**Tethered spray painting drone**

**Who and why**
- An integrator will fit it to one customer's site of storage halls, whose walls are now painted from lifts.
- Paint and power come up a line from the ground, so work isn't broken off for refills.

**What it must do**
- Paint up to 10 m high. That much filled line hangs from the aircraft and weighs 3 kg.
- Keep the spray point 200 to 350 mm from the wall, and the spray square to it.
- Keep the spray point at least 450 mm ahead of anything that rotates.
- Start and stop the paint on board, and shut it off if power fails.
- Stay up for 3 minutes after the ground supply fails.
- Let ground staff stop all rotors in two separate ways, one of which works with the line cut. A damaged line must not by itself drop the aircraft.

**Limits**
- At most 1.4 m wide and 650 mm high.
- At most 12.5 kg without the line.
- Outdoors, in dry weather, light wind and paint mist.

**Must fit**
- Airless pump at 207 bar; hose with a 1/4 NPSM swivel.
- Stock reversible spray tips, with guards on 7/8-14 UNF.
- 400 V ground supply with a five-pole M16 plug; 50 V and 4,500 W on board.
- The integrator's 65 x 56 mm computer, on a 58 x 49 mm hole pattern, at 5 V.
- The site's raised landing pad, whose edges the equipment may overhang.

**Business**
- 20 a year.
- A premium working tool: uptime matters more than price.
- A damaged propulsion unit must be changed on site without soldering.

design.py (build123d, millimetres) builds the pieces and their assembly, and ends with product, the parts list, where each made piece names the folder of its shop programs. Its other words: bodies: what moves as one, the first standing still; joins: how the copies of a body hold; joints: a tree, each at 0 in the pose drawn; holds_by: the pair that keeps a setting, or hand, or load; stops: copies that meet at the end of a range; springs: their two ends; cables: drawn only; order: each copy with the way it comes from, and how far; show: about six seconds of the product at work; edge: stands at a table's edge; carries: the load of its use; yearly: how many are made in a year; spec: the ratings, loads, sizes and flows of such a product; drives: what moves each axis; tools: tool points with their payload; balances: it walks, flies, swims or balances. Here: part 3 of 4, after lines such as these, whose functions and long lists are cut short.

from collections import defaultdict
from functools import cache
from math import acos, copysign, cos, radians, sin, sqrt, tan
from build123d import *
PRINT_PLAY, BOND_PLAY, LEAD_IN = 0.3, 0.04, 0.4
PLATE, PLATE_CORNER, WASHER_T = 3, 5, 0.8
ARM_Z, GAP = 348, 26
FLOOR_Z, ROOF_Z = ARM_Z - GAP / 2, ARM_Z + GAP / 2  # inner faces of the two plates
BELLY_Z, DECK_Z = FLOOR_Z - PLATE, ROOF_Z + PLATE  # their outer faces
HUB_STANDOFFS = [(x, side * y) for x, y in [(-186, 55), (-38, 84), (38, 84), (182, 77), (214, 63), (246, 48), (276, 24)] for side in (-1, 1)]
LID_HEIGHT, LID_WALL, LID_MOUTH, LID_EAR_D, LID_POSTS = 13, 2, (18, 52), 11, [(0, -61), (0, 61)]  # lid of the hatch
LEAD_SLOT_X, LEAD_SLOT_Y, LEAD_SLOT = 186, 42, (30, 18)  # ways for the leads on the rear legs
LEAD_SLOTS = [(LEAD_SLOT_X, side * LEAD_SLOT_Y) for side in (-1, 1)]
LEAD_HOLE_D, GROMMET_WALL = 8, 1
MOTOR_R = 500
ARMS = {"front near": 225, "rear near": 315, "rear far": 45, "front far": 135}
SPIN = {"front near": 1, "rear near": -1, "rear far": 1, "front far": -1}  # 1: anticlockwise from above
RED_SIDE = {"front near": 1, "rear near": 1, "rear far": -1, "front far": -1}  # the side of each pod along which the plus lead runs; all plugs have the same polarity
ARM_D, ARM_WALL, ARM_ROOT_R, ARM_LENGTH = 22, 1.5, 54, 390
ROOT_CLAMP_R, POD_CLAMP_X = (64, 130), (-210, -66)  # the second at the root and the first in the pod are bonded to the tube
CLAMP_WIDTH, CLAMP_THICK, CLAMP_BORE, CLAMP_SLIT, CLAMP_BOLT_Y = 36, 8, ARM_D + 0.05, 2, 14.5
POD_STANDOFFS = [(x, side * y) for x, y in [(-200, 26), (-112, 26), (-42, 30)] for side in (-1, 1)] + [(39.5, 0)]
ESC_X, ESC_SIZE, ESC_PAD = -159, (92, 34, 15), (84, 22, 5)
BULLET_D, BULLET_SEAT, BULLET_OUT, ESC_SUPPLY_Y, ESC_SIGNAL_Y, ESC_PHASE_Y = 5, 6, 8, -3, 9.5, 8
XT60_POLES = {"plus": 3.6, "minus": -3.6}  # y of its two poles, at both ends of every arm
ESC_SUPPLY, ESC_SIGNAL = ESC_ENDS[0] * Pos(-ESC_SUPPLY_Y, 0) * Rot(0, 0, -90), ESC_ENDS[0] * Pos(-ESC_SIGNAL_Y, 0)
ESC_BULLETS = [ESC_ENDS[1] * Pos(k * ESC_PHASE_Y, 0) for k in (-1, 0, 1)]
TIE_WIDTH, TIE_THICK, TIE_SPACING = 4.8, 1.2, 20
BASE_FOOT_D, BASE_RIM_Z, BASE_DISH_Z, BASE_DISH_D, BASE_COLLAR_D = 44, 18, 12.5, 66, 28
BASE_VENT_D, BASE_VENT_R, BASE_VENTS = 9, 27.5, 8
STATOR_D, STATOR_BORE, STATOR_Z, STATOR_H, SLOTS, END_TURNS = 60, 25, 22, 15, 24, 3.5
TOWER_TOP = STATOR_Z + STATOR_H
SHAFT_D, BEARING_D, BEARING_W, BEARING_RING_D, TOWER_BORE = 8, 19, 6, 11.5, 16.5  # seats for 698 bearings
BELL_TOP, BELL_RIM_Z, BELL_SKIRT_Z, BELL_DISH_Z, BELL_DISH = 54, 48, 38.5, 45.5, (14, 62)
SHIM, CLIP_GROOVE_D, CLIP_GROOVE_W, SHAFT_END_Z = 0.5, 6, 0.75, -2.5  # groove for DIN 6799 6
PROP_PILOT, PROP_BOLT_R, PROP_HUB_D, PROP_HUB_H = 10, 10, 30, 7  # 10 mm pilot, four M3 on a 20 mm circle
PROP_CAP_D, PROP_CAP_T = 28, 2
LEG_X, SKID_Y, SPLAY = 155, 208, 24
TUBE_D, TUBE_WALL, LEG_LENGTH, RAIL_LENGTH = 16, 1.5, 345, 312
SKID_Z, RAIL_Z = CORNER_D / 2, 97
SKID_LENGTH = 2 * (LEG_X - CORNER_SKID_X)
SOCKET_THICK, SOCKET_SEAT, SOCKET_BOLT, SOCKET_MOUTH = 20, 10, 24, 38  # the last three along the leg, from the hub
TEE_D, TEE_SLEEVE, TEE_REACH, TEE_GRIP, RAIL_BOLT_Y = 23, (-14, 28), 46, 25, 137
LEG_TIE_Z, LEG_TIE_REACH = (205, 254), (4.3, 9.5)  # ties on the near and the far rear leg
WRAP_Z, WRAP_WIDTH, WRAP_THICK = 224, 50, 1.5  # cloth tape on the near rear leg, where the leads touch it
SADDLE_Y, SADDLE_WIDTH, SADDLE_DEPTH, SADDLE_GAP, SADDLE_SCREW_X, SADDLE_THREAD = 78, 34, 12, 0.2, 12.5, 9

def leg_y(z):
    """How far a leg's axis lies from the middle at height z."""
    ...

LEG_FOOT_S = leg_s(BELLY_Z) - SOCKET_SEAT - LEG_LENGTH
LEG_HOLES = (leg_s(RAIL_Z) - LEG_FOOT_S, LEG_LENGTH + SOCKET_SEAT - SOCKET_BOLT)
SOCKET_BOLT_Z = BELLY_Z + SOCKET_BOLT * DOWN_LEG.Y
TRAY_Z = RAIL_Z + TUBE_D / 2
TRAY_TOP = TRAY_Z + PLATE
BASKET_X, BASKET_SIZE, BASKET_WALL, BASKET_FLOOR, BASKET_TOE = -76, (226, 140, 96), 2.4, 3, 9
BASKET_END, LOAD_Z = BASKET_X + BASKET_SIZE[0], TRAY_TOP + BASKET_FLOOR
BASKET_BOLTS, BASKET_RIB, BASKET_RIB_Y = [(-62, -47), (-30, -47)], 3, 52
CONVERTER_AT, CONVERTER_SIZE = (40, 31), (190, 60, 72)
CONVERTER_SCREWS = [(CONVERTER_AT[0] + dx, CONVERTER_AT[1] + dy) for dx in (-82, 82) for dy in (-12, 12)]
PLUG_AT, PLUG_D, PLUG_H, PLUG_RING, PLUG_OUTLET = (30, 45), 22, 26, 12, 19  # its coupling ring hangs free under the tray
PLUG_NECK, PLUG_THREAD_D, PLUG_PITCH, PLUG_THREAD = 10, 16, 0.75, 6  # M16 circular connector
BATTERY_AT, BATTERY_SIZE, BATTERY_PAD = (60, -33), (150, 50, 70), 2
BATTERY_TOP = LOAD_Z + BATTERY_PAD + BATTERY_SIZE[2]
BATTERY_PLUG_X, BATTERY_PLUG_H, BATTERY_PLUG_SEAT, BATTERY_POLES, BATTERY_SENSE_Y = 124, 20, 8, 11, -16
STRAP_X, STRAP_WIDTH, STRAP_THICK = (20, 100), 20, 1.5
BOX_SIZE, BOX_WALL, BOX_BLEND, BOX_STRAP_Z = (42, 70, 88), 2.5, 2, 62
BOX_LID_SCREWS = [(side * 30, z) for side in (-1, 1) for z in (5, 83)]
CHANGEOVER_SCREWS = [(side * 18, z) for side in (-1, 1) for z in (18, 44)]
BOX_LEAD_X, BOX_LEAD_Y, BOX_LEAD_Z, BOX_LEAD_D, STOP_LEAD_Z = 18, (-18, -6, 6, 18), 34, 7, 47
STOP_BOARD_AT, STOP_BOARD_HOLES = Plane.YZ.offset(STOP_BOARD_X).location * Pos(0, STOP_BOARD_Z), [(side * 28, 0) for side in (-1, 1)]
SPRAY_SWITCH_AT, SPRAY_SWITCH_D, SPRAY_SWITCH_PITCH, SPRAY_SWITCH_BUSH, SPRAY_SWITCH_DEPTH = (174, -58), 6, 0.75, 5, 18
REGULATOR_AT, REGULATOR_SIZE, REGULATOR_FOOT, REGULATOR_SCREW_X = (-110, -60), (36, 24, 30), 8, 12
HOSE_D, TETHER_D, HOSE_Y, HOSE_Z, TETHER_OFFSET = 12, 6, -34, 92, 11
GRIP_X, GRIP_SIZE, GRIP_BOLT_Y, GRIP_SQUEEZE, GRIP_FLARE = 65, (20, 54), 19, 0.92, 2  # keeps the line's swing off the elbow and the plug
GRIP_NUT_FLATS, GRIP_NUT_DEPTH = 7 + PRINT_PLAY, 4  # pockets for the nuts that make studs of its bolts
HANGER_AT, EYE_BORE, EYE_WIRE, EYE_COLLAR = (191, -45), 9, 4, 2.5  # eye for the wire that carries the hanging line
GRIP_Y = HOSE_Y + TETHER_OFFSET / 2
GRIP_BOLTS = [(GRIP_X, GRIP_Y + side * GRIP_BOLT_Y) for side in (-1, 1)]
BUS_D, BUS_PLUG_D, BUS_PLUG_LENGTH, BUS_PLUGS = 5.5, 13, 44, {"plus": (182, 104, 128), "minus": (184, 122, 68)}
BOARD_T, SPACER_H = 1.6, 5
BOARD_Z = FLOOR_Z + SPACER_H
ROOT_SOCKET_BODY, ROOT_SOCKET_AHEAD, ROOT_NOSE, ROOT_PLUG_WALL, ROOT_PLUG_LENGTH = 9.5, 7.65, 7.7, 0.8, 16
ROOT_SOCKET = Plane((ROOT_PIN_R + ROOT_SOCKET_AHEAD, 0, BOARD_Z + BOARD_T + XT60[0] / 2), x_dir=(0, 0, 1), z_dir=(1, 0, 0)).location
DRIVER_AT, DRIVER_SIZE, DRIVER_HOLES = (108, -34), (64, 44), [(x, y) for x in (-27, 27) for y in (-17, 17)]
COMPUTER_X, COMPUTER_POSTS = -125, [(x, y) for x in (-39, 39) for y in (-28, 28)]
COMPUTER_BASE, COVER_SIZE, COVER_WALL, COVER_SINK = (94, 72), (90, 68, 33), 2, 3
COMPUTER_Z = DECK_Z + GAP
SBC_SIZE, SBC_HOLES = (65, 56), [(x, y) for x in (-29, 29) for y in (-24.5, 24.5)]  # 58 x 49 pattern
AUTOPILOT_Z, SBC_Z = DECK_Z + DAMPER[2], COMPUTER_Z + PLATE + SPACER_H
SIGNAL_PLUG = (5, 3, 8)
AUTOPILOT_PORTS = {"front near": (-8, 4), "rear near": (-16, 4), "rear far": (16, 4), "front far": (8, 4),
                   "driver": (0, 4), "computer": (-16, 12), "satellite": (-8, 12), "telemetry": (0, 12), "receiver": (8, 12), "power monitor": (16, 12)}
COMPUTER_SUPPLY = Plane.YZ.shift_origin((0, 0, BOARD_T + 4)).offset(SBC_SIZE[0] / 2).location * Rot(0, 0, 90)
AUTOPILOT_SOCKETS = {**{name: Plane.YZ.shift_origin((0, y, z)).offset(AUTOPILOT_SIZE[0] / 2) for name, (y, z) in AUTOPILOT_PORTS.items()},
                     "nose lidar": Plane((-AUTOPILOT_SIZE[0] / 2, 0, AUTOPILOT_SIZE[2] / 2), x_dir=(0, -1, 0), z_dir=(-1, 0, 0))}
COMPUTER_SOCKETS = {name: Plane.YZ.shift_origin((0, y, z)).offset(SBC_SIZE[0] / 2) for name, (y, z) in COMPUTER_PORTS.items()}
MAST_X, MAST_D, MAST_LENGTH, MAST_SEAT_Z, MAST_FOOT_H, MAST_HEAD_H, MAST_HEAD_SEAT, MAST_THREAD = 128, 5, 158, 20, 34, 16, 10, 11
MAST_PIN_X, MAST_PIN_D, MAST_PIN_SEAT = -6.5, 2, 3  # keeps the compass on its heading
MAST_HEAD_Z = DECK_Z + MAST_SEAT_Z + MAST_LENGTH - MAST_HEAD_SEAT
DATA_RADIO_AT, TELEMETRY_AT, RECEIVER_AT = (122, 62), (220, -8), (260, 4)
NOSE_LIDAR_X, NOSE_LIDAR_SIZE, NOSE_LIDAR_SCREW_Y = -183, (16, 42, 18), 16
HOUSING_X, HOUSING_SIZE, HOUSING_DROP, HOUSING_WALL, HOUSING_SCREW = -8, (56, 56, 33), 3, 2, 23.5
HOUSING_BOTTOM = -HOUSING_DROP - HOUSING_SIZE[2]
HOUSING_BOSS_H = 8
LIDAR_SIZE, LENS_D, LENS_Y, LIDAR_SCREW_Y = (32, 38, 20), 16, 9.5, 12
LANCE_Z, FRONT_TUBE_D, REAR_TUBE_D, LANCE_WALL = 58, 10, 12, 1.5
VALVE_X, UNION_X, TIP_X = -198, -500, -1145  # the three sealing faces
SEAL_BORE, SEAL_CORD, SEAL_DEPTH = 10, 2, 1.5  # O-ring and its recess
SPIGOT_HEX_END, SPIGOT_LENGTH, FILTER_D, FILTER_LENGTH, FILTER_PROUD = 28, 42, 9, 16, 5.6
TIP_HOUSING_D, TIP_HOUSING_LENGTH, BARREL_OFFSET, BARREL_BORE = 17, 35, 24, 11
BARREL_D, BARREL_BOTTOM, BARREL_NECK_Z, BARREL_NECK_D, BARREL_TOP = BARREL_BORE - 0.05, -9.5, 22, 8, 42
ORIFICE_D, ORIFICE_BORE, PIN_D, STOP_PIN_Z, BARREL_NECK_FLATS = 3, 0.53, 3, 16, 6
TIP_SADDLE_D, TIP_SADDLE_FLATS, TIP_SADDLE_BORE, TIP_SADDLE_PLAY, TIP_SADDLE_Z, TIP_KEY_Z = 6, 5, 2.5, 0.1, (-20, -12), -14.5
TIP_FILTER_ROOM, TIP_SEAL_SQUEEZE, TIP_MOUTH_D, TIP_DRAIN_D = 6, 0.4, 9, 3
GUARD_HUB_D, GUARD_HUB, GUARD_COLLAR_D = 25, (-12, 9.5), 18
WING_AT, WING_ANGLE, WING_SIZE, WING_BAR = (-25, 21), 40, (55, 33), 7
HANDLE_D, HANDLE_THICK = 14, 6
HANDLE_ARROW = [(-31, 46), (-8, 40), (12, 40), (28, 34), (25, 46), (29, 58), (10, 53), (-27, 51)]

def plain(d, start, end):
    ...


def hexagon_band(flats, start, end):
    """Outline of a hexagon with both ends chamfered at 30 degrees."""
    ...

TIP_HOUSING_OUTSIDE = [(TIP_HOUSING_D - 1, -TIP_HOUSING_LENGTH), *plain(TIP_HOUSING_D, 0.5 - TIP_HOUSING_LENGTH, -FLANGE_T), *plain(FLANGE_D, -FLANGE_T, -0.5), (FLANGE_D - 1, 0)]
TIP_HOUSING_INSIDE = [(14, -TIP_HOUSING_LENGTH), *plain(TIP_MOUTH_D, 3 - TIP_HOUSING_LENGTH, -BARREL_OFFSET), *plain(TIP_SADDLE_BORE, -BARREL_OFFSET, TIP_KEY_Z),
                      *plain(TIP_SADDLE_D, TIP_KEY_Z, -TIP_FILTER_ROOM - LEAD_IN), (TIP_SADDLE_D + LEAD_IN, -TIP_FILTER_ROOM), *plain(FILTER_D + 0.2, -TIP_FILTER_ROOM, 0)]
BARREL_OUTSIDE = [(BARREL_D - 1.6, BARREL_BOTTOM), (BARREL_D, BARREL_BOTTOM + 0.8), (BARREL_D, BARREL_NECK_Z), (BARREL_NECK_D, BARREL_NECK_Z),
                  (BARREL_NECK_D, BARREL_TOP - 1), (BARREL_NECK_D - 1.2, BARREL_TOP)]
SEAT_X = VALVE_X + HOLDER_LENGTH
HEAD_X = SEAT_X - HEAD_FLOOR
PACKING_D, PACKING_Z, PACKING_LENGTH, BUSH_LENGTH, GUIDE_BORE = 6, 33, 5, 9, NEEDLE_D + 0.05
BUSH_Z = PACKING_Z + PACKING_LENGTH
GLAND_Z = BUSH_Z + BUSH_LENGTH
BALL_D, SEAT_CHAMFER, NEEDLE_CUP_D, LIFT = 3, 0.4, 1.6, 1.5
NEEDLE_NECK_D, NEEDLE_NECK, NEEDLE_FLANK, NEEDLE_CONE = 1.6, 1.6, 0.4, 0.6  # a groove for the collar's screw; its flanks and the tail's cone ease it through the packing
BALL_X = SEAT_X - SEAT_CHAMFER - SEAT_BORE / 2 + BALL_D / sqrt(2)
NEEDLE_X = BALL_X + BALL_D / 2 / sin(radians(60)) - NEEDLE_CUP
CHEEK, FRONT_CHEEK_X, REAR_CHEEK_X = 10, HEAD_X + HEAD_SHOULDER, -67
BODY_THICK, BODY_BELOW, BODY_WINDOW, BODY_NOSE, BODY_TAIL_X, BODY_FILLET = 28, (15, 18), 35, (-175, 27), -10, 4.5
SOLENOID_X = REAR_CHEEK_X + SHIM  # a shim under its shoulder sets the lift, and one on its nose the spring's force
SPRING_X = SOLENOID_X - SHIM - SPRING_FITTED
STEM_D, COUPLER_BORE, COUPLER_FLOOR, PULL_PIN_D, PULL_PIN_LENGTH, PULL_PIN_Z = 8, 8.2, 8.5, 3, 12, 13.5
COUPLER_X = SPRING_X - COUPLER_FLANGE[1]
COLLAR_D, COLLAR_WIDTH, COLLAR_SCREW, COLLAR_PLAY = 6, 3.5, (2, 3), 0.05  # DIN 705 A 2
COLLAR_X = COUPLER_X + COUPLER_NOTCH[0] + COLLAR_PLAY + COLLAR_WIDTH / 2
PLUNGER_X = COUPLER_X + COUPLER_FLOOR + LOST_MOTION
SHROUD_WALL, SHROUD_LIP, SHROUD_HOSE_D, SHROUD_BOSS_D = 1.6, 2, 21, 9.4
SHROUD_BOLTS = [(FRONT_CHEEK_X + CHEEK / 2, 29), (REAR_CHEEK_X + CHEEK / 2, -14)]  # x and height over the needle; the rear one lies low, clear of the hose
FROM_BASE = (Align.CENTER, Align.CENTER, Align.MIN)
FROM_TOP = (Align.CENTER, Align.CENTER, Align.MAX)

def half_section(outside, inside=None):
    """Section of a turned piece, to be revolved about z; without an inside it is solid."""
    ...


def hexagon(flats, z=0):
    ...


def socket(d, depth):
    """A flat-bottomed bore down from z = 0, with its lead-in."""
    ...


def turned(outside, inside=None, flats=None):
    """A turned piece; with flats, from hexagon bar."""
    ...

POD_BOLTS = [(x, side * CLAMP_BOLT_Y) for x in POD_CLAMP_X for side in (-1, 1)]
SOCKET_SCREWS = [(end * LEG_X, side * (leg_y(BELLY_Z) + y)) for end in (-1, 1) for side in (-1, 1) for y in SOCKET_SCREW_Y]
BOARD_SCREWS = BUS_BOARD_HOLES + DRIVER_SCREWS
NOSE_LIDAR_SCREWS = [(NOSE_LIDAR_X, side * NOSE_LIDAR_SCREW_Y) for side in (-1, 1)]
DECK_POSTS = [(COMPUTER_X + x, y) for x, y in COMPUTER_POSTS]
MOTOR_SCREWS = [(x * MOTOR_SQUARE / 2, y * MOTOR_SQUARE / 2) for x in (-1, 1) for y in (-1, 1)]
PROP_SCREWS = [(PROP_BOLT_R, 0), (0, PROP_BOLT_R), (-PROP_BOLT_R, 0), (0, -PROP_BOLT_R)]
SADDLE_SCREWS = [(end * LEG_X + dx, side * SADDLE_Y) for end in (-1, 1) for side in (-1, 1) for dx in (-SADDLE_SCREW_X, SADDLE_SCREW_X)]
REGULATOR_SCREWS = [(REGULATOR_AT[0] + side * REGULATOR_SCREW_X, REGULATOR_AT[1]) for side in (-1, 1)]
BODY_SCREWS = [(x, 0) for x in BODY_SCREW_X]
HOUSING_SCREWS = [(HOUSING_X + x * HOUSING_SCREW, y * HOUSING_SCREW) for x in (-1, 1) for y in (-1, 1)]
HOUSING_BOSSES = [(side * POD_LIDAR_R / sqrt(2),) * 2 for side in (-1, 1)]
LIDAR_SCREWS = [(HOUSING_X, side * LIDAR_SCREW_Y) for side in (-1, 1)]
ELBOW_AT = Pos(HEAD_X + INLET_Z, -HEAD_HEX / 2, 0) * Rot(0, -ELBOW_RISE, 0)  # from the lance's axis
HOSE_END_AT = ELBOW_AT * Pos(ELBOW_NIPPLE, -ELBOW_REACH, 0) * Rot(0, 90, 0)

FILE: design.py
@cache
def make_tip_filter():
    d = FILTER_D - 0.2
    outside = [*plain(d, -FILTER_PROUD, -4), *plain(d - 1.5, -4, -1.5), *plain(d, -1.5, FILTER_LENGTH - 0.3), (d - 0.6, FILTER_LENGTH)]
    with BuildPart() as part:
        revolve(half_section(outside), Axis.Z)
        Cylinder(FILTER_D / 2 - 0.9, FILTER_LENGTH - 1, align=FROM_BASE, mode=Mode.SUBTRACT)
        Cylinder(TIP_SADDLE_BORE / 2, FILTER_PROUD, align=FROM_TOP, mode=Mode.SUBTRACT)
        with Locations((0, 0, FILTER_LENGTH)):
            with PolarLocations(2, 5):
                Hole(0.8, 2)
    return part.part


def saddle_section(play, z):
    """Two flats let the saddle in only with its hollow along the barrel."""
    with BuildSketch(Plane.XY.offset(z)) as section:
        Circle((TIP_SADDLE_D - play) / 2)
        Rectangle(TIP_SADDLE_FLATS - play, 2 * TIP_SADDLE_D, mode=Mode.INTERSECT)
    return section.sketch


@cache
def make_tip_housing():
    with BuildPart() as part:
        revolve(half_section(TIP_HOUSING_OUTSIDE, TIP_HOUSING_INSIDE), Axis.Z)
        extrude(saddle_section(0, -BARREL_OFFSET), BARREL_OFFSET + TIP_KEY_Z, mode=Mode.SUBTRACT)
        with Locations(Plane.YZ.shift_origin((0, 0, -BARREL_OFFSET))):
            Hole(BARREL_BORE / 2)
    return part.part


@cache
def make_tip_saddle():
    front, rear = TIP_SADDLE_Z
    with BuildPart() as part:
        extrude(saddle_section(TIP_SADDLE_PLAY, front), rear - front)
        add(turned(plain(TIP_SADDLE_D - TIP_SADDLE_PLAY, TIP_KEY_Z + 0.5, rear)))
        Cylinder(TIP_SADDLE_BORE / 2, BARREL_OFFSET, align=FROM_TOP, mode=Mode.SUBTRACT)
        with Locations(Plane.YZ.shift_origin((0, 0, -BARREL_OFFSET))):
            Hole(BARREL_D / 2)
    return part.part


@cache
def make_tip_seal():
    """Drawn free: it is tight in the housing, where it keeps the saddle in, and longer than its room."""
    front, rear, d = TIP_SADDLE_Z[1] - TIP_SEAL_SQUEEZE, -FILTER_PROUD, TIP_SADDLE_D + TIP_SEAL_SQUEEZE
    return turned([(d - 1, front), *plain(d, front + 1, rear)], plain(TIP_SADDLE_BORE, front, rear))


@cache
def make_tip_barrel():
    """Upright, z = 0 on the lance's axis; the handle sits on the two flats of its neck."""
    with BuildPart() as part:
        revolve(half_section(BARREL_OUTSIDE), Axis.Z)
        with Locations((0, 0, BARREL_NECK_Z)):
            with GridLocations(0, BARREL_NECK_FLATS + 2, 1, 2):
                Box(BARREL_D, 2, BARREL_TOP - BARREL_NECK_Z, align=FROM_BASE, mode=Mode.SUBTRACT)
        with Locations(Plane.YZ):
            Hole(ORIFICE_D / 2)
        with Locations(Plane.XZ.shift_origin((0, 0, STOP_PIN_Z))):
            Hole(PIN_D / 2)
    return part.part


@cache
def make_orifice():
    return turned(plain(ORIFICE_D, -4.5, 4.5), [(2, -4.5), *plain(ORIFICE_BORE, -3.5, -3), *plain(1.8, -1.5, 4.5)])


def guard_wing():
    length, width = WING_SIZE
    with BuildPart() as wing:
        with BuildSketch():
            SlotOverall(length, width)
            SlotOverall(length - 2 * WING_BAR, width - 2 * WING_BAR, mode=Mode.SUBTRACT)
        extrude(amount=WING_BAR / 2, both=True)
        fillet(wing.edges().filter_by(Plane.XY), WING_BAR / 2 - 0.7)
    return wing.part


@cache
def make_tip_guard():
    """Its origin is where barrel and lance cross. Two looped wings keep fingers from the jet."""
    front, rear = GUARD_HUB
    with BuildPart() as part:
        with Locations(Plane.YZ):
            add(turned(plain(GUARD_HUB_D, front, rear)))
        add(turned(plain(GUARD_COLLAR_D, 0, BARREL_NECK_Z - 0.5)))
        with Locations(*[Pos(WING_AT[0], 0, side * WING_AT[1]) * Rot(0, side * WING_ANGLE, 0) for side in (-1, 1)]):
            add(guard_wing())
        with Locations(Plane.YZ.offset(rear)):
            add(socket(TIP_HOUSING_D, 32), mode=Mode.SUBTRACT)
        add(turned(plain(BARREL_BORE + 2 * PRINT_PLAY, BARREL_BOTTOM - 0.5, BARREL_NECK_Z)), mode=Mode.SUBTRACT)  # blind, so that the tip goes in from above only
        Hole(TIP_DRAIN_D / 2)
        with Locations((-PIN_D / 2, 0, STOP_PIN_Z)):  # half a turn for the stop pin, and a way out for it at a quarter turn
            Box(GUARD_COLLAR_D, GUARD_COLLAR_D + 2, PIN_D + 2 * PRINT_PLAY, align=(Align.MIN, Align.CENTER, Align.CENTER), mode=Mode.SUBTRACT)
            Box(GUARD_COLLAR_D, PIN_D + 2 * PRINT_PLAY, BARREL_NECK_Z - STOP_PIN_Z, align=(Align.MIN, Align.CENTER, Align.MIN), mode=Mode.SUBTRACT)
    return part.part


@cache
def make_tip_handle():
    """Its arrow points the way the tip sprays."""
    with BuildPart() as part:
        with BuildSketch(Plane.XZ) as arrow:
            Polygon(*HANDLE_ARROW, align=None)
            fillet(arrow.vertices(), 1.5)
        extrude(amount=HANDLE_THICK / 2, both=True)
        add(turned([(HANDLE_D, BARREL_NECK_Z), (HANDLE_D, BARREL_TOP + 2), (HANDLE_THICK - 1, BARREL_TOP + 8)]))
        with BuildSketch(Plane.XY.offset(BARREL_NECK_Z)):
            Circle(BARREL_NECK_D / 2)
            Rectangle(BARREL_D, BARREL_NECK_FLATS, mode=Mode.INTERSECT)
        extrude(amount=BARREL_TOP - BARREL_NECK_Z, mode=Mode.SUBTRACT)
    return part.part


# ================================================================ standard parts
@cache
def cap_screw(d, length):
    """ISO 4762"""
    head, key = {3: (5.5, 2.5), 4: (7, 3)}[d]
    with BuildPart() as part:
        revolve(half_section([(0.77 * d, -length), (d, 0.12 * d - length), (d, 0), (head, 0), (head, 0.9 * d), (0.9 * head, d)]), Axis.Z)
        extrude(hexagon(key, d), -0.55 * d, mode=Mode.SUBTRACT)
    return part.part


@cache
def button_screw(d, length):
    """ISO 7380"""
    head, height, key = 1.9 * d, 0.55 * d, {2.5: 1.5, 3: 2, 4: 2.5}[d]
    with BuildPart() as part:
        revolve(half_section([(0.77 * d, -length), (d, 0.12 * d - length), (d, 0), (head, 0), (head, 0.15 * height), (0.8 * head, 0.6 * height), (0.47 * head, height)]), Axis.Z)
        extrude(hexagon(key, height), -0.6 * height, mode=Mode.SUBTRACT)
    return part.part


@cache
def tapping_screw():
    """2.9 x 9.5, pan head"""
    return turned([(0.6, -9.5), (2.9, -7.2), (2.9, 0), (5.5, 0), (5.5, 1.4), (3.6, 2.4)])


@cache
def lock_nut(d):
    """ISO 10511"""
    flats, height = {3: (5.5, 4), 4: (7, 5)}[d]
    with BuildPart() as part:
        extrude(hexagon(flats), 0.8 * d)
        Cylinder(0.46 * flats, height, align=FROM_BASE)
        Hole(d / 2)
    return part.part


@cache
def bearing_inner():
    return turned(plain(BEARING_RING_D, 0, BEARING_W), plain(SHAFT_D, 0, BEARING_W))


@cache
def bearing_outer():
    return turned([(BEARING_D - 0.6, 0), (BEARING_D, 0.3), (BEARING_D, BEARING_W - 0.3), (BEARING_D - 0.6, BEARING_W)], plain(BEARING_RING_D + 0.1, 0, BEARING_W))


@cache
def shim(bore, d):
    return turned(plain(d, 0, SHIM), plain(bore + 0.1, 0, SHIM))


@cache
def set_screw(d, length):
    """ISO 4026"""
    with BuildPart() as part:
        revolve(half_section([(0.76 * d, -length), *plain(d, 0.12 * d - length, 0)]), Axis.Z)
        extrude(hexagon(0.45 * d), -0.6 * d, mode=Mode.SUBTRACT)
    return part.part


@cache
def e_clip():
    with BuildPart() as part:
        with BuildSketch():
            Circle(6)
            Circle(CLIP_GROOVE_D / 2, mode=Mode.SUBTRACT)
            Rectangle(7, 5.3, align=(Align.MIN, Align.CENTER), mode=Mode.SUBTRACT)
        extrude(amount=0.7)
    return part.part


@cache
def spacer():
    return turned(plain(6, 0, SPACER_H), plain(3.2, 0, SPACER_H))


@cache
def o_ring(bore, cord):
    with BuildPart() as part:
        Torus((bore + cord) / 2, cord / 2)
    return part.part


@cache
def ball():
    with BuildPart() as part:
        Sphere(BALL_D / 2)
    return part.part


@cache
def dowel(d, length):
    """ISO 2338"""
    return turned([(0.8 * d, 0), *plain(d, 0.1 * d, length - 0.1 * d), (0.8 * d, length)])


@cache
def washer():
    """ISO 7089 M4"""
    return turned(plain(9, 0, WASHER_T), plain(4.3, 0, WASHER_T))


@cache
def plain_nut(d, flats, height):
    return turned(hexagon_band(flats, 0, height), plain(d, 0, height), flats)


@cache
def wing_nut():
    """DIN 315 M4"""
    with BuildPart() as part:
        revolve(half_section([(8, 0), (6.4, 5.2)]), Axis.Z)
        with BuildSketch(Plane.XZ):
            Polygon((-3, 1.8), (3, 1.8), (10, 6.5), (10, 9.2), (6.8, 10.4), (2.5, 5.2), (-2.5, 5.2), (-6.8, 10.4), (-10, 9.2), (-10, 6.5), align=None)
        extrude(amount=0.8, both=True)
        Hole(4 / 2)
    return part.part


@cache
def eye_bolt():
    """M4 x 12; its collar bears on z = 0."""
    with BuildPart() as part:
        revolve(half_section([(3, -12), *plain(4, -11.5, 0), *plain(10, 0, EYE_COLLAR)]), Axis.Z)
        with Locations(Plane.YZ.shift_origin((0, 0, EYE_COLLAR + (EYE_BORE + EYE_WIRE) / 2))):
            Torus((EYE_BORE + EYE_WIRE) / 2, EYE_WIRE / 2)
    return part.part

@cache
def round_grommet(d, panel, bore=0):
    """For a hole d in a panel whose underside is z = 0; without a bore it is blind."""
    flange = d + 3 * GROMMET_WALL
    outside = [*plain(flange, -GROMMET_WALL, 0), *plain(d, 0, panel), *plain(flange, panel, panel + GROMMET_WALL)]
    blind = [*plain(d - 4 * GROMMET_WALL, -GROMMET_WALL, panel - GROMMET_WALL), *plain(0, panel - GROMMET_WALL, panel + GROMMET_WALL)]
    return turned(outside, plain(bore, -GROMMET_WALL, panel + GROMMET_WALL) if bore else blind)


@cache
def slot_grommet():
    length, width = LEAD_SLOT
    with BuildPart() as part:
        for z, height, wider in ((-GROMMET_WALL, GROMMET_WALL, 2), (0, PLATE, 0), (PLATE, GROMMET_WALL, 2)):
            with BuildSketch(Plane.XY.offset(z)):
                SlotOverall(length + wider * GROMMET_WALL, width + wider * GROMMET_WALL, rotation=90)
                SlotOverall(length - 2 * GROMMET_WALL, width - 2 * GROMMET_WALL, rotation=90, mode=Mode.SUBTRACT)
            extrude(amount=height)
    return part.part


@cache
def lead_bush():
    """Lines the vent through which the phase leads leave the motor."""
    outside = [(BASE_VENT_D, -4), (BASE_VENT_D, 0), (BASE_VENT_D + 1.5, 0), (BASE_VENT_D + 1.5, GROMMET_WALL)]
    return turned(outside, plain(BASE_VENT_D - 2 * GROMMET_WALL, -4, GROMMET_WALL))


def plug_section(play=0):
    """A signal plug seen from its end, with the rib that keys it."""
    with BuildSketch() as section:
        Rectangle(SIGNAL_PLUG[0] + play, SIGNAL_PLUG[1] + play)
        with Locations((1, SIGNAL_PLUG[1] / 2)):
            Rectangle(1 + play, 1.2 + play)
    return section.sketch


@cache
def bullet_plug():
    return turned([(BULLET_D - 1, -BULLET_SEAT), *plain(BULLET_D, 0.5 - BULLET_SEAT, BULLET_OUT - 2), (BULLET_D - 1, BULLET_OUT)])


@cache
def signal_plug():
    with BuildPart() as part:
        extrude(plug_section(), SIGNAL_PLUG[2] / 2, both=True)
    return part.part


@cache
def signal_socket():
    with BuildPart() as part:
        extrude(plug_section(0.1), -SIGNAL_PLUG[2] / 2)
    return part.part


@cache
def toggle_switch():
    """z = 0 on the panel."""
    with BuildPart() as part:
        revolve(half_section([*plain(SPRAY_SWITCH_D, -PLATE, SPRAY_SWITCH_BUSH), (2.7, SPRAY_SWITCH_BUSH), (3.3, 13.5), (1.5, 14.7)]), Axis.Z)
        with Locations((0, 0, -PLATE)):
            Box(13, 8, 10, align=FROM_TOP)
            Box(10, 0.8, SPRAY_SWITCH_DEPTH - PLATE, align=FROM_TOP)
    return part.part


# ================================================================ where each copy sits, and in which order it goes in
UP, DOWN, FORE, AFT, NEAR, FAR = (0, 0, 1), (0, 0, -1), (-1, 0, 0), (1, 0, 0), (0, -1, 0), (0, 1, 0)
FLIP, FACING_AFT, FACING_FORE, FACING_NEAR, FACING_FAR = Rot(180, 0, 0), Rot(0, 90, 0), Rot(0, -90, 0), Rot(90, 0, 0), Rot(-90, 0, 0)
ACROSS = Plane.YZ.location  # stands an outline across the x axis
AUTOPILOT_PLUGS = {name: Pos(COMPUTER_X, 0, AUTOPILOT_Z) * plane.location for name, plane in AUTOPILOT_SOCKETS.items()}
COMPUTER_PLUGS = {name: Pos(COMPUTER_X, 0, SBC_Z) * plane.location for name, plane in COMPUTER_SOCKETS.items()}
COMPUTER_SUPPLY_AT, BATTERY_SENSE_AT = Pos(COMPUTER_X, 0, SBC_Z) * COMPUTER_SUPPLY, Pos(BATTERY_PLUG_X, BATTERY_SENSE_Y, BATTERY_TOP)
places, bodies, joins = defaultdict(list), {"frame": []}, []


def direction(frame, way=UP):
    return tuple(round(v, 6) for v in (frame * Pos(way)).position - frame.position)


def spots(points, z, frame=Location(), turn=Location()):
    return [frame * Pos(x, y, z) * turn for x, y in points]


def place(name, at, body="frame"):
    """Adds copies of a piece to a body, and gives their names."""
    first = len(places[name]) + 1
    places[name] += at if isinstance(at, list) else [at]
    copies = [f"{name}-{number}" for number in range(first, len(places[name]) + 1)]
    bodies.setdefault(body, []).extend(copies)
    return copies


def put(steps, name, at, travel, way=None, body="frame"):
    """One step of assembly; unless a way is given, the copies come along their own z axis."""
    copies = place(name, at, body)
    steps.append({"put": list(copies), "from": way or direction(places[name][-1]), "travel": travel})
    return copies


def start(name, at, body="frame"):
    """The first step of a group."""
    copies = place(name, at, body)
    return [{"put": copies}], copies[0]


def put_group(steps, name, group, way, travel):
    steps += [{"group": name, "steps": group}, {"put": [f"@{name}"], "from": way, "travel": travel}]


def wrap(steps, name, at):
    copies = place(name, at)
    steps.append({"put": copies, "in_place": "tied"})
    return copies


def join(these, those, how):
    joins.extend([a, b, how] for a in these for b in those)


def on_rear_leg(side, z=None):
    """x aft and z up the leg, at a height or else where its tie sits."""
    z = z or LEG_TIE_Z[side > 0]
    return Pos(LEG_X, side * leg_y(z), z) * Rot(side * SPLAY, 0, 0)


def on_lance(x):
    return Pos(x, 0, LANCE_Z) * FACING_AFT


def trestle(end):
    """A rail, two legs with their sockets, and the brace. Gives its steps and its legs."""
    steps, _ = start("Rail", Pos(end * LEG_X, RAIL_LENGTH / 2, RAIL_Z) * FACING_NEAR)
    legs = {}
    for side in (-1, 1):
        station = Pos(end * LEG_X, 0, 0) * Rot(0, 0, 90 - 90 * side)
        foot = station * Pos(0, SKID_Y, SKID_Z) * Rot(SPLAY, 0, 0)
        put(steps, "Rail tee", station * Pos(0, leg_y(RAIL_Z), RAIL_Z), 40, (0, side, 0))
        legs[side] = foot, put(steps, "Leg", foot * Pos(0, 0, LEG_FOOT_S), LEG_HOLES[0] + 40)
        put(steps, "Leg socket", station * Pos(0, leg_y(BELLY_Z), BELLY_Z) * ACROSS, 40, direction(foot))
    put(steps, "Leg brace", Pos(end * (LEG_X + (SOCKET_THICK + PLATE) / 2) - PLATE / 2, 0, BELLY_Z) * ACROSS, 20, (end, 0, 0))
    for ys, z, face, grip in (((leg_y(RAIL_Z), RAIL_BOLT_Y), RAIL_Z, TEE_GRIP / 2, TEE_GRIP),
                              ((leg_y(SOCKET_BOLT_Z),), SOCKET_BOLT_Z, SOCKET_THICK / 2 + PLATE * (end > 0), SOCKET_THICK + PLATE)):
        heads = [(end * LEG_X + face, side * y) for side in (-1, 1) for y in ys]
        put(steps, "Leg bolt", spots(heads, z, turn=FACING_AFT), 35)
        put(steps, "Lock nut M3", spots(heads, z, Pos(-grip, 0, 0), FACING_FORE), 12)
    return steps, legs


def undercarriage(steps):
    """Two trestles, joined by the tray and the skids."""
    legs = {}
    for end, name in ((-1, "front trestle"), (1, "rear trestle")):
        group, legs[end] = trestle(end)
        steps += [{"group": name, "steps": group}, {"put": [f"@{name}"], "path": [(0, 0, -5), (end * 90, 0, 0)]}]
        put(steps, "Rail saddle", [Pos(end * LEG_X, side * SADDLE_Y, RAIL_Z) * FACING_NEAR for side in (-1, 1)], 25, DOWN)
        put(steps, "Frame screw", spots([(x, y) for x, y in SADDLE_SCREWS if x * end > 0], TRAY_TOP), 15)
    for side, name in ((-1, "near skid"), (1, "far skid")):
        group, skid = start("Skid", Pos(-SKID_LENGTH / 2, side * SKID_Y, SKID_Z) * FACING_AFT)
        for end in (-1, 1):
            foot, leg = legs[end][side]
            corner = put(group, "Skid corner", foot * Rot(0, 0, 90 + 90 * end * side), 35, (end, 0, 0))
            join(corner, [skid, *leg], "glue")
        put_group(steps, name, group, direction(foot, DOWN), 40)
        join(wrap(steps, "Near leg tie" if side < 0 else "Far leg tie", on_rear_leg(side)), leg, "tie")
    join(wrap(steps, "Leg wrap", on_rear_leg(-1, WRAP_Z)), legs[1][-1][1], "glue")  # self-adhesive


def power_supply(steps):
    """The basket with the converter, the changeover and the stop board in their box, the spray switch, and what holds the line."""
    box = Pos(BASKET_END, 0, TRAY_TOP)
    group, _ = start("Basket", Pos(0, 0, TRAY_TOP))
    housing = put(group, "Power box", box, 20, AFT)
    put(group, "Lead grommet", spots([(BOX_LEAD_X, y) for y in BOX_LEAD_Y], BOX_SIZE[2] - BOX_WALL, box), 10)
    put(group, "Changeover", box * Pos(BOX_WALL, 0, 0), 50, AFT)
    put(group, "Frame screw", [box * Pos(-BASKET_WALL, y, z) * FACING_FORE for y, z in CHANGEOVER_SCREWS], 15)
    put(group, "Stop board", box * STOP_BOARD_AT, 20)
    put(group, "Lid screw", spots(STOP_BOARD_HOLES, BOARD_T, box * STOP_BOARD_AT), 25)
    put(group, "Power box lid", box * Pos(BOX_SIZE[0], 0, 0), 20, AFT)
    put(group, "Lid screw", [box * Pos(BOX_SIZE[0] + BOX_WALL, y, z) * FACING_AFT for y, z in BOX_LID_SCREWS], 15)
    join(wrap(group, "Box strap", box * Pos(-BASKET_WALL, 0, BOX_STRAP_Z) * FACING_AFT), housing, "tie")  # hook and loop
    put(steps, "Tether clamp", Pos(GRIP_X, GRIP_Y, HOSE_Z), 20, DOWN)
    put(steps, "Tether bolt", spots(GRIP_BOLTS, TRAY_TOP), 45)
    put(steps, "Stud nut", spots(GRIP_BOLTS, HOSE_Z + GRIP_NUT_DEPTH, turn=FLIP), 35)
    put(steps, "Eye bolt", Pos(*HANGER_AT, TRAY_Z) * FLIP, 15)
    put(steps, "Washer", Pos(*HANGER_AT, TRAY_TOP), 15)
    put(steps, "Lock nut M4", Pos(*HANGER_AT, TRAY_TOP + WASHER_T), 15)
    put(steps, "Spray switch", Pos(*SPRAY_SWITCH_AT, TRAY_TOP) * Rot(0, 0, 90), 25, DOWN)
    put(steps, "Switch nut", Pos(*SPRAY_SWITCH_AT, TRAY_TOP), 20)
    put_group(steps, "basket", group, UP, 20)
    put(steps, "Basket bolt", spots(BASKET_BOLTS, LOAD_Z), 20)
    put(steps, "Lock nut M3", spots(BASKET_BOLTS, TRAY_Z, turn=FLIP), 15)
    put(steps, "Converter", Pos(*CONVERTER_AT, LOAD_Z), 100)
    put(steps, "Mount screw", spots(CONVERTER_SCREWS, TRAY_Z, turn=FLIP), 15)
    put(steps, "Regulator", Pos(*REGULATOR_AT, TRAY_TOP), 20)
    put(steps, "Frame screw", spots(REGULATOR_SCREWS, TRAY_Z, turn=FLIP), 15)


def paint_valve(steps):
    """The needle goes in last, from the front, through the slack packing and into its collar; it comes out the same way, and lift and spring keep their shims.
    Valve and lance are proof-tested together with water, at 310 bar."""
    head, _ = start("Valve head", on_lance(HEAD_X))
    put(head, "Needle seal", on_lance(HEAD_X + PACKING_Z), 30)
    put(head, "Guide bush", on_lance(HEAD_X + BUSH_Z), 25)
    put(head, "Gland nut", on_lance(HEAD_X + GLAND_Z), 15)
    put(head, "Inlet elbow", Pos(0, 0, LANCE_Z) * ELBOW_AT, 15, NEAR)
    actuator = [{"put": place("Solenoid", on_lance(SOLENOID_X)) + place("Plunger", on_lance(PLUNGER_X), "needle")}]
    put(actuator, "Lift shim", on_lance(REAR_CHEEK_X + CHEEK), 50, FORE)
    put(actuator, "Spring shim", on_lance(SOLENOID_X - SHIM), 40, FORE)
    put(actuator, "Valve spring", on_lance(SPRING_X), 40, FORE)
    put(actuator, "Coupler", on_lance(COUPLER_X), 25, FORE, "needle")
    pin = put(actuator, "Pull pin", Pos(COUPLER_X + PULL_PIN_Z, PULL_PIN_LENGTH / 2, LANCE_Z) * FACING_NEAR, 20, body="needle")
    join(pin, ["Plunger-1"], "press")
    needle, sleeve = start("Ball holder", on_lance(BALL_X), "needle")
    join(put(needle, "Valve ball", on_lance(BALL_X), 10, FORE, "needle"), [sleeve], "solder")  # silver, by torch
    join(put(needle, "Needle", on_lance(NEEDLE_X), 10, AFT, "needle"), [sleeve], "press")
    seat, holder = start("Seat holder", on_lance(VALVE_X))
    join(put(seat, "Valve seat", on_lance(SEAT_X), 10), [holder], "solder")  # silver, by torch

    valve, _ = start("Valve body", Pos(0, 0, LANCE_Z) * FACING_NEAR)
    put_group(valve, "valve head", head, FORE, 70)
    valve.append({"put": place("Head nut", on_lance(FRONT_CHEEK_X + CHEEK)), "path": [(20, 0, 0), (0, 0, -40)]})
    put_group(valve, "actuator", actuator, AFT, 60)
    put(valve, "Needle collar", on_lance(COLLAR_X), 20, NEAR, "needle")
    put_group(valve, "needle", needle, FORE, 80)
    put(valve, "Collar screw", Pos(COLLAR_X, -NEEDLE_NECK_D / 2 - COLLAR_SCREW[1], LANCE_Z) * FACING_NEAR, 15, body="needle")
    put(valve, "Seal", on_lance(SEAT_X + SEAL_DEPTH / 2), 20, FORE)
    put_group(valve, "seat", seat, FORE, 20)
    put_group(steps, "valve", valve, DOWN, 40)
    put(steps, "Mount screw", spots(BODY_SCREWS[:-1], TRAY_TOP), 15)
    put(steps, "Washer", Pos(*BODY_SCREWS[-1], LOAD_Z), 10)
    put(steps, "Valve screw", Pos(*BODY_SCREWS[-1], LOAD_Z + WASHER_T), 20)


def line(steps):
    """Hose and tether go on after the lance, and come off for transport, from under the tray."""
    put(steps, "Hose end", Pos(0, 0, LANCE_Z) * HOSE_END_AT, 15)
    put(steps, "Near shroud", Pos(0, 0, LANCE_Z), 50, NEAR)
    put(steps, "Far shroud", Pos(0, 0, LANCE_Z), 30, FAR)
    lip = BODY_THICK / 2 + SHROUD_LIP
    put(steps, "Clamp bolt", [Pos(x, -lip, LANCE_Z + z) * FACING_NEAR for x, z in SHROUD_BOLTS], 45)
    put(steps, "Lock nut M3", [Pos(x, lip, LANCE_Z + z) * FACING_FAR for x, z in SHROUD_BOLTS], 15)
    put(steps, "Tether plug", Pos(*PLUG_AT, LOAD_Z - PLUG_NECK) * Rot(0, 0, -90), 20, DOWN)
    put(steps, "Tether clamp", Pos(GRIP_X, GRIP_Y, HOSE_Z) * Rot(0, 180, 0), 30)
    put(steps, "Washer", spots(GRIP_BOLTS, 2 * HOSE_Z - TRAY_Z, turn=FLIP), 15)
    put(steps, "Wing nut", spots(GRIP_BOLTS, 2 * HOSE_Z - TRAY_Z - WASHER_T, turn=FLIP), 15)


def reserve(steps):
    """The battery comes in between the near legs and over the basket's rim; it is charged off the aircraft."""

    def over_rim(name, at):
        copies = place(name, at)
        steps.append({"put": copies, "path": [(0, 0, BASKET_SIZE[2]), (0, -SKID_Y, 0)]})
        return copies

    join(over_rim("Battery pad", Pos(*BATTERY_AT, LOAD_Z)), ["Basket-1"], "glue")  # self-adhesive
    battery = over_rim("Battery", Pos(*BATTERY_AT, LOAD_Z + BATTERY_PAD))
    join(wrap(steps, "Battery strap", spots([(x, BATTERY_AT[1]) for x in STRAP_X], TRAY_Z)), battery, "tie")  # hook and loop
    over_rim("Battery plug", Pos(BATTERY_PLUG_X, BATTERY_AT[1], BATTERY_TOP - BATTERY_PLUG_SEAT))
    over_rim("Signal plug", BATTERY_SENSE_AT)


def motor(arm, seat):
    """An outrunner on the pod's top plate. Its rotor is balanced with epoxy putty before it goes in."""
    body = f"rotor {arm}"
    rotor, bell = start("Motor bell", seat, body)
    shaft = put(rotor, "Motor shaft", seat, 65, body=body)
    join(shaft, [bell], "press")
    join(put(rotor, "Magnet ring", seat, 50, DOWN, body), [bell], "glue")
    steps, base = start("Motor base", seat)
    for z, way in ((0, DOWN), (TOWER_TOP - BEARING_W, UP)):
        outer, inner = place("Bearing outer ring", seat * Pos(0, 0, z)), place("Bearing inner ring", seat * Pos(0, 0, z), body)
        steps.append({"put": outer + inner, "from": way, "travel": 12})
        join(outer, [base], "press")
        join(inner, shaft, "press")  # a snug fit between hub and clip, so that the rotor can be drawn out
    join(put(steps, "Lead bush", seat * Pos(-BASE_VENT_R, 0, BASE_DISH_Z), 20), [base], "glue")
    join(put(steps, "Stator", seat, 25), [base], "glue")
    put_group(steps, f"rotor {arm}", rotor, UP, 50)
    put(steps, "Shim", seat * Pos(0, 0, -SHIM), 8, DOWN, body)
    join(put(steps, "Shaft clip", seat * Pos(0, 0, -SHIM) * FLIP, 12, direction(seat, FORE), body), shaft, "snap")
    put(steps, "Pod top", seat * Pos(0, 0, -PLATE), 10, DOWN)
    put(steps, "Mount screw", spots(MOTOR_SCREWS, -PLATE, seat, FLIP), 15)
    return steps


def wall_sensor(steps, arm, pod):
    """A lidar in its housing, under a front pod and square to the wall."""
    under = Pos(pod.position.X, pod.position.Y, BELLY_Z)
    put(steps, "Lidar housing", under, 10, DOWN)
    put(steps, "Board screw", spots(HOUSING_BOSSES, -HOUSING_BOSS_H, under, FLIP), 20)
    put(steps, "Lock nut M3", spots(HOUSING_BOSSES, PLATE, under), 12)
    group, _ = start("Lidar lid", under * Pos(0, 0, HOUSING_BOTTOM))
    put(group, "Lidar", under * Pos(HOUSING_X, 0, HOUSING_BOTTOM), 10)
    put(group, "Frame screw", spots(LIDAR_SCREWS, HOUSING_BOTTOM - HOUSING_WALL, under, FLIP), 15)
    put_group(steps, f"lidar {arm}", group, DOWN, 25)
    put(steps, "Lid screw", spots(HOUSING_SCREWS, HOUSING_BOTTOM - HOUSING_WALL, under, FLIP), 15)


def boom(radial, pod):
    """An arm's tube. Two of its collars are bonded on with their flats on one surface plate, so that their bolts fix the rotor's radius and keep its axis upright."""
    steps, pipe = start("Arm tube", radial * Pos(ARM_ROOT_R, 0, ARM_Z) * FACING_AFT)
    for at, way, how in ((radial * Pos(ROOT_CLAMP_R[1], 0), FORE, "glue"), (pod * Pos(POD_CLAMP_X[0], 0), AFT, "glue"), (pod * Pos(POD_CLAMP_X[1], 0), AFT, "clamp")):
        join(put(steps, "Tube clamp", at * Pos(0, 0, ARM_Z) * ACROSS, 170, direction(radial, way)), [pipe], how)
    for r, facing in ((ARM_ROOT_R, FACING_FORE), (ARM_ROOT_R + ARM_LENGTH, FACING_AFT)):
        join(put(steps, "Arm bush", radial * Pos(r, 0, ARM_Z) * facing, 15), [pipe], "glue")
    return steps


def rotor_arm(arm):
    """A tube with its pod, motor and speed controller."""
    radial = Rot(0, 0, ARMS[arm])
    pod = radial * Pos(MOTOR_R, 0, 0)
    steps, _ = start("Pod bottom", pod * Pos(0, 0, BELLY_Z))
    put(steps, "Standoff", spots(POD_STANDOFFS, FLOOR_Z, pod), 10)
    put(steps, "Frame screw", spots(POD_STANDOFFS, BELLY_Z, pod, FLIP), 15)
    if arm.startswith("front"):
        wall_sensor(steps, arm, pod)
    put_group(steps, f"boom {arm}", boom(radial, pod), UP, 30)
    put_group(steps, f"motor {arm}", motor(arm, pod * Pos(0, 0, DECK_Z)), UP, 15)
    put(steps, "Frame screw", spots(POD_STANDOFFS, DECK_Z, pod), 12)
    put(steps, "Clamp bolt", spots(POD_BOLTS, DECK_Z, pod), 45)
    put(steps, "Lock nut M3", spots(POD_BOLTS, BELLY_Z, pod, FLIP), 12)
    pad = put(steps, "Controller pad", pod * Pos(ESC_X, 0, DECK_Z), 10)
    controller = pod * Pos(ESC_X, 0, DECK_Z + ESC_PAD[2])
    esc = put(steps, "Speed controller", controller, 10)
    join(pad, [*esc, f"Pod top-{len(places['Pod top'])}"], "glue")  # self-adhesive foam
    join(wrap(steps, "Cable tie", [pod * Pos(ESC_X + side * TIE_SPACING / 2, 0, BELLY_Z) for side in (-1, 1)]), esc, "tie")
    put(steps, "Bullet plug", [controller * at for at in ESC_BULLETS], 10)
    put(steps, "Supply plug", controller * ESC_SUPPLY, 10)
    put(steps, "Signal plug", controller * ESC_SIGNAL, 10)
    return steps


def flight_deck():
    """The hub's top plate with autopilot, computer, mast and radios."""
    steps, deck = start("Hub deck", Pos(0, 0, ROOF_Z))
    put(steps, "Grommet", spots(LEAD_SLOTS, ROOF_Z), 10)
    put(steps, "Blind grommet", Pos(*DRIVER_AT, ROOF_Z), 10)
    dampers = put(steps, "Damper", spots([(COMPUTER_X + x, y) for x in (-32, 32) for y in (-14, 14)], DECK_Z), 10)
    join(dampers, [deck, *put(steps, "Autopilot", Pos(COMPUTER_X, 0, AUTOPILOT_Z), 10)], "glue")  # self-adhesive foam
    put(steps, "Signal plug", [AUTOPILOT_PLUGS[name] for name in AUTOPILOT_PORTS], 10)
    put(steps, "Signal plug", AUTOPILOT_PLUGS["nose lidar"], 10)
    put(steps, "Standoff", spots(DECK_POSTS, DECK_Z), 30)
    put(steps, "Frame screw", spots(DECK_POSTS, ROOF_Z, turn=FLIP), 15)
    base = Pos(COMPUTER_X, 0, COMPUTER_Z + PLATE)
    put(steps, "Computer base", base * Pos(0, 0, -PLATE), 10)
    put(steps, "Spacer", spots(SBC_HOLES, 0, base), 10)
    put(steps, "Computer", base * Pos(0, 0, SPACER_H), 10)
    put(steps, "Computer screw", spots(SBC_HOLES, SPACER_H + BOARD_T, base), 22)
    put(steps, "Signal plug", list(COMPUTER_PLUGS.values()), 10)
    put(steps, "Computer plug", COMPUTER_SUPPLY_AT, 10)
    put(steps, "Computer cover", base, 25)
    put(steps, "Clamp bolt", spots(COMPUTER_POSTS, COVER_SIZE[2] - COVER_SINK, base), 45)
    for name, at in (("Data radio", DATA_RADIO_AT), ("Telemetry radio", TELEMETRY_AT), ("Receiver", RECEIVER_AT)):
        join(put(steps, name, Pos(*at, DECK_Z), 20), [deck], "glue")  # foam tape
    foot = put(steps, "Mast foot", Pos(MAST_X, 0, DECK_Z), 10)
    join(put(steps, "Mast pin", Pos(MAST_X + MAST_PIN_X, 0, ROOF_Z), 10, DOWN), foot, "glue")  # retaining compound
    put(steps, "Mount screw", Pos(MAST_X, 0, ROOF_Z) * FLIP, 15)
    mast = put(steps, "Mast", Pos(MAST_X, 0, DECK_Z + MAST_SEAT_Z), 20)
    head = put(steps, "Mast head", Pos(MAST_X, 0, MAST_HEAD_Z), 15)
    join(mast, foot + head, "glue")
    join(put(steps, "Satellite antenna", Pos(MAST_X, 0, MAST_HEAD_Z + MAST_HEAD_H), 10), head, "glue")  # foam tape
    return steps


def hub(steps):
    """The hub is closed first. Each wired arm then slides in between its plates and into an inner collar, its plug ahead of it, and is bolted and plugged in through the hatch."""
    floor, _ = start("Hub floor", Pos(0, 0, BELLY_Z))
    put(floor, "Grommet", spots(LEAD_SLOTS, BELLY_Z), 10)
    put(floor, "Standoff", spots(HUB_STANDOFFS + LID_POSTS, FLOOR_Z), 10)
    put(floor, "Frame screw", spots(HUB_STANDOFFS + LID_POSTS, BELLY_Z, turn=FLIP), 15)
    put(floor, "Nose lidar", Pos(NOSE_LIDAR_X, 0, BELLY_Z), 10, DOWN)
    put(floor, "Frame screw", spots(NOSE_LIDAR_SCREWS, FLOOR_Z), 15)
    put(floor, "Spacer", spots(BOARD_SCREWS, FLOOR_Z), 10)
    radials = {arm: Rot(0, 0, heading) for arm, heading in ARMS.items()}
    bus, board = start("Distribution board", Pos(0, 0, BOARD_Z))
    join(put(bus, "Root socket", [radial * ROOT_SOCKET for radial in radials.values()], 10, UP), [board], "solder")  # preheated on the bench, as are the two bus tails, before the varnish
    put_group(floor, "distribution board", bus, UP, 30)
    put(floor, "Driver board", Pos(*DRIVER_AT, BOARD_Z), 30)
    put(floor, "Board screw", spots(BOARD_SCREWS, BOARD_Z + BOARD_T), 20)
    put(floor, "Lock nut M3", spots(BOARD_SCREWS, BELLY_Z, turn=FLIP), 12)
    put_group(steps, "hub floor", floor, UP, 30)
    put(steps, "Mount screw", spots(SOCKET_SCREWS, FLOOR_Z), 15)
    collars = put(steps, "Tube clamp", [radial * Pos(ROOT_CLAMP_R[0], 0, ARM_Z) * ACROSS for radial in radials.values()], 30, UP)
    put_group(steps, "flight deck", flight_deck(), UP, 30)
    put(steps, "Frame screw", spots(HUB_STANDOFFS, DECK_Z), 15)
    inner, outer = [[(r, side * CLAMP_BOLT_Y) for side in (-1, 1)] for r in ROOT_CLAMP_R]
    for collar, (arm, radial) in zip(collars, radials.items()):
        put(steps, "Clamp bolt", spots(inner, DECK_Z, radial), 45)
        put_group(steps, f"arm {arm}", rotor_arm(arm), direction(radial, AFT), 110)
        join([collar], [f"Arm tube-{len(places['Arm tube'])}"], "clamp")
        put(steps, "Clamp bolt", spots(outer, DECK_Z, radial), 45)
        put(steps, "Lock nut M3", spots(inner + outer, BELLY_Z, radial, FLIP), 12)
        put(steps, "Root plug", radial * ROOT_SOCKET, ROOT_NOSE + 2)
    put(steps, "Hatch lid", Pos(0, 0, DECK_Z), 20)
    put(steps, "Frame screw", spots(LID_POSTS, DECK_Z + LID_WALL), 15)
    for pole, name in (("plus", "Red plug"), ("minus", "White plug")):
        put(steps, name, Pos(BUS_PLUGS[pole]), 40, AFT)


def lance(steps):
    for section, front, rear in (("Rear", UNION_X, VALVE_X), ("Front", TIP_X, UNION_X)):
        group, pipe = start(f"{section} lance tube", on_lance(front + SPIGOT_LENGTH))
        ends = put(group, f"{section} nipple", on_lance(rear), 25)
        put(group, "Lance nut", on_lance(rear), rear - front, FORE)
        ends += put(group, f"{section} spigot", on_lance(front), 25, FORE)
        join(ends, [pipe], "weld")  # TIG butt welds of full penetration, lined up in a vee jig and purged with argon
        put(steps, "Seal", on_lance(rear + SEAL_DEPTH / 2), 10, FORE)
        put_group(steps, f"{section.lower()} lance", group, FORE, 25)
    put(steps, "Tip filter", on_lance(TIP_X), 25, FORE)
    put(steps, "Seal", on_lance(TIP_X + SEAL_DEPTH / 2), 10, FORE)
    crossing = Pos(TIP_X - BARREL_OFFSET, 0, LANCE_Z)
    tip = [{"put": [*place("Tip barrel", crossing, "tip"), *place("Orifice", crossing * FACING_AFT, "tip"), *place("Tip handle", crossing, "tip"),
                    *place("Stop pin", crossing * Pos(0, -1, STOP_PIN_Z) * FACING_FAR, "tip")]}]
    guard = [{"put": [*place("Tip housing", on_lance(TIP_X)), *place("Guard nut", on_lance(TIP_X)), *place("Tip guard", crossing)]}]
    join(["Orifice-1", "Stop pin-1", "Tip handle-1"], ["Tip barrel-1"], "press")  # tip and guard each come as one unit
    join(["Tip guard-1"], ["Tip housing-1"], "press")
    put_group(guard, "tip", tip, UP, 60)
    guard[-1]["turn"] = {"at": tuple(crossing.position), "axis": DOWN, "angle": 90}
    put(guard, "Tip saddle", on_lance(TIP_X), 40)
    put(guard, "Tip seal", on_lance(TIP_X), 30)
    put_group(steps, "guard", guard, FORE, 25)


def propellers(steps):
    for arm, heading in ARMS.items():
        top, body = Rot(0, 0, heading) * Pos(MOTOR_R, 0, DECK_Z + BELL_TOP) * Rot(0, 0, 0 if SPIN[arm] > 0 else 90), f"rotor {arm}"
        put(steps, "Propeller CCW" if SPIN[arm] > 0 else "Propeller CW", top, 20, body=body)
        put(steps, "Propeller cap", top * Pos(0, 0, PROP_HUB_H), 10, body=body)
        put(steps, "Board screw", spots(PROP_SCREWS, PROP_HUB_H + PROP_CAP_T, top), 20, body=body)


# Every screw in a metal thread, and every thread of the valve, takes medium threadlocker
order, _ = start("Tray", Pos(0, 0, TRAY_Z))
for stage in (undercarriage, power_supply, paint_valve, hub, lance, line, reserve, propellers):
    stage(order)


# ================================================================ hose and wiring
RED, BLACK, YELLOW, WHITE, HOSE_GREY = "#c8202a rubber", "black rubber", "#e0a818 rubber", "#e8dcdc rubber", "#77706c rubber"


def route(d, finish, corners, radius=None, frame=Location()):
    """A cable along straights that meet in bends of one radius, three diameters unless given."""
    points = [(frame * Pos(corner)).position for corner in corners]
    ways = [(b - a).normalized() for a, b in zip(points, points[1:])]
    through = [(points[0], ways[0])]
    for corner, before, after in zip(points[1:], ways, ways[1:]):
        lead = (radius or 3 * d) * tan(acos(min(before.dot(after), 1)) / 2)
        through += [(corner - before * lead, before), (corner + after * lead, after)]
    through.append((points[-1], ways[-1]))
    kept = [through[0]] + [b for a, b in zip(through, through[1:]) if (b[0] - a[0]).length > 0.2]
    return {"d": d, "finish": finish, "through": [["frame", [round(v, 2) for v in point], [round(v, 4) for v in way]] for point, way in kept]}


def into(plug, run=22, back=SIGNAL_PLUG[2] / 2):
    """The last straight of a lead, which ends on the back of its plug."""
    return [tuple((plug * Pos(0, 0, back + z)).position) for z in (run, 0)]


def up_leg(side, aft, across):
    """The straight on which a lead passes through the tie on a rear leg."""
    return [tuple((on_rear_leg(side) * Pos(aft, across, s)).position) for s in (-14, 14)]


BOARD_TOP = BOARD_Z + BOARD_T
LOW_PORTS_Z, HIGH_PORTS_Z = (AUTOPILOT_PLUGS[name].position.Z for name in ("driver", "computer"))
CORE_D = 1.6  # 22 AWG
OVER_PLUGS_Z = BOARD_TOP + 16  # a flat lead clears a board's upright plug, and stays under the deck

def arm_wiring(arm):
    """The supply lead has a plug at each end. It runs out through the tube with the signal lead, back along its side, and up into the speed controller; on the far arms it is twisted half a turn."""
    radial, red = Rot(0, 0, ARMS[arm]), RED_SIDE[arm]
    esc_in, esc_out, esc_z = MOTOR_R + ESC_X - ESC_SIZE[0] / 2, MOTOR_R + ESC_X + ESC_SIZE[0] / 2 + BULLET_OUT, DECK_Z + ESC_PAD[2] + ESC_SIZE[2] / 2
    turn, beside, vent = ARM_ROOT_R + ARM_LENGTH + 12, CLAMP_WIDTH / 2 + 2.2, MOTOR_R - BASE_VENT_R
    (plug_r, _, root_z), middle = (ROOT_SOCKET * Pos(0, 0, ROOT_PLUG_LENGTH)).position, ARM_ROOT_R + ARM_LENGTH / 2
    wires = []
    for y, colour, loop in zip(XT60_POLES.values(), (RED, BLACK), (19, 24)):
        twist = [(ARM_ROOT_R + 20, y, root_z), (middle - 90, 0, root_z + y / 2)] if red < 0 else []
        wires.append(route(3, colour, [(plug_r, y, root_z), *twist, (middle, red * y, root_z), (turn - 30, red * y, ARM_Z + 4), (turn, red * y, ARM_Z + 4),
                                       (turn, copysign(beside, red * y), ARM_Z - 7), (esc_in - loop, copysign(beside, red * y), ARM_Z - 3), (esc_in - loop, ESC_SUPPLY_Y + y, esc_z),
                                       (esc_in - BULLET_OUT, ESC_SUPPLY_Y + y, esc_z)], frame=radial))
    wires += [route(2.5, BLACK, [(esc_out, ESC_PHASE_Y * k, esc_z), (esc_out + 6, ESC_PHASE_Y * k, esc_z), (esc_out + 24, 2.7 * k, DECK_Z + z), (vent - 20, 1.4 * k, DECK_Z + z),
                                 (vent + x, 1.4 * k, DECK_Z + z), (vent + x, 1.4 * k, DECK_Z + STATOR_Z - END_TURNS)], frame=radial) for k, x, z in ((-1, 0.7, 1.4), (0, -1.5, 3.6), (1, 0.7, 1.4))]

    def outward(*corners):
        return [tuple((radial * Pos(corner)).position) for corner in corners]

    riser = 16 if arm.startswith("front") else 26
    wires.append(route(2, YELLOW, outward((esc_in - SIGNAL_PLUG[2] / 2, ESC_SIGNAL_Y, esc_z), (esc_in - 28, ESC_SIGNAL_Y, esc_z), (esc_in - 28, beside, FLOOR_Z + 2), (turn - 3, beside, FLOOR_Z + 2),
                                          (turn - 3, 0, ARM_Z - 3), (turn - 30, 0, ARM_Z - 3), (middle, 0, ARM_Z + 3), (riser, 0, ARM_Z + 3), (riser, 0, LOW_PORTS_Z)) + into(AUTOPILOT_PLUGS[arm])))
    if arm.startswith("front"):
        plug = COMPUTER_PLUGS[arm]
        wires.append(route(3, BLACK, outward((MOTOR_R, 0, BELLY_Z + HOUSING_BOTTOM + LIDAR_SIZE[2]), (MOTOR_R, 0, ARM_Z), (turn - 30, 0, ARM_Z), (middle, 0, ARM_Z + 6), (plug_r, 0, ARM_Z + 6))
                           + [(x, copysign(y, plug.position.Y), DECK_Z + 3) for x, y in ((-24, 7), (-66, 25))] + into(plug)))
    return wires
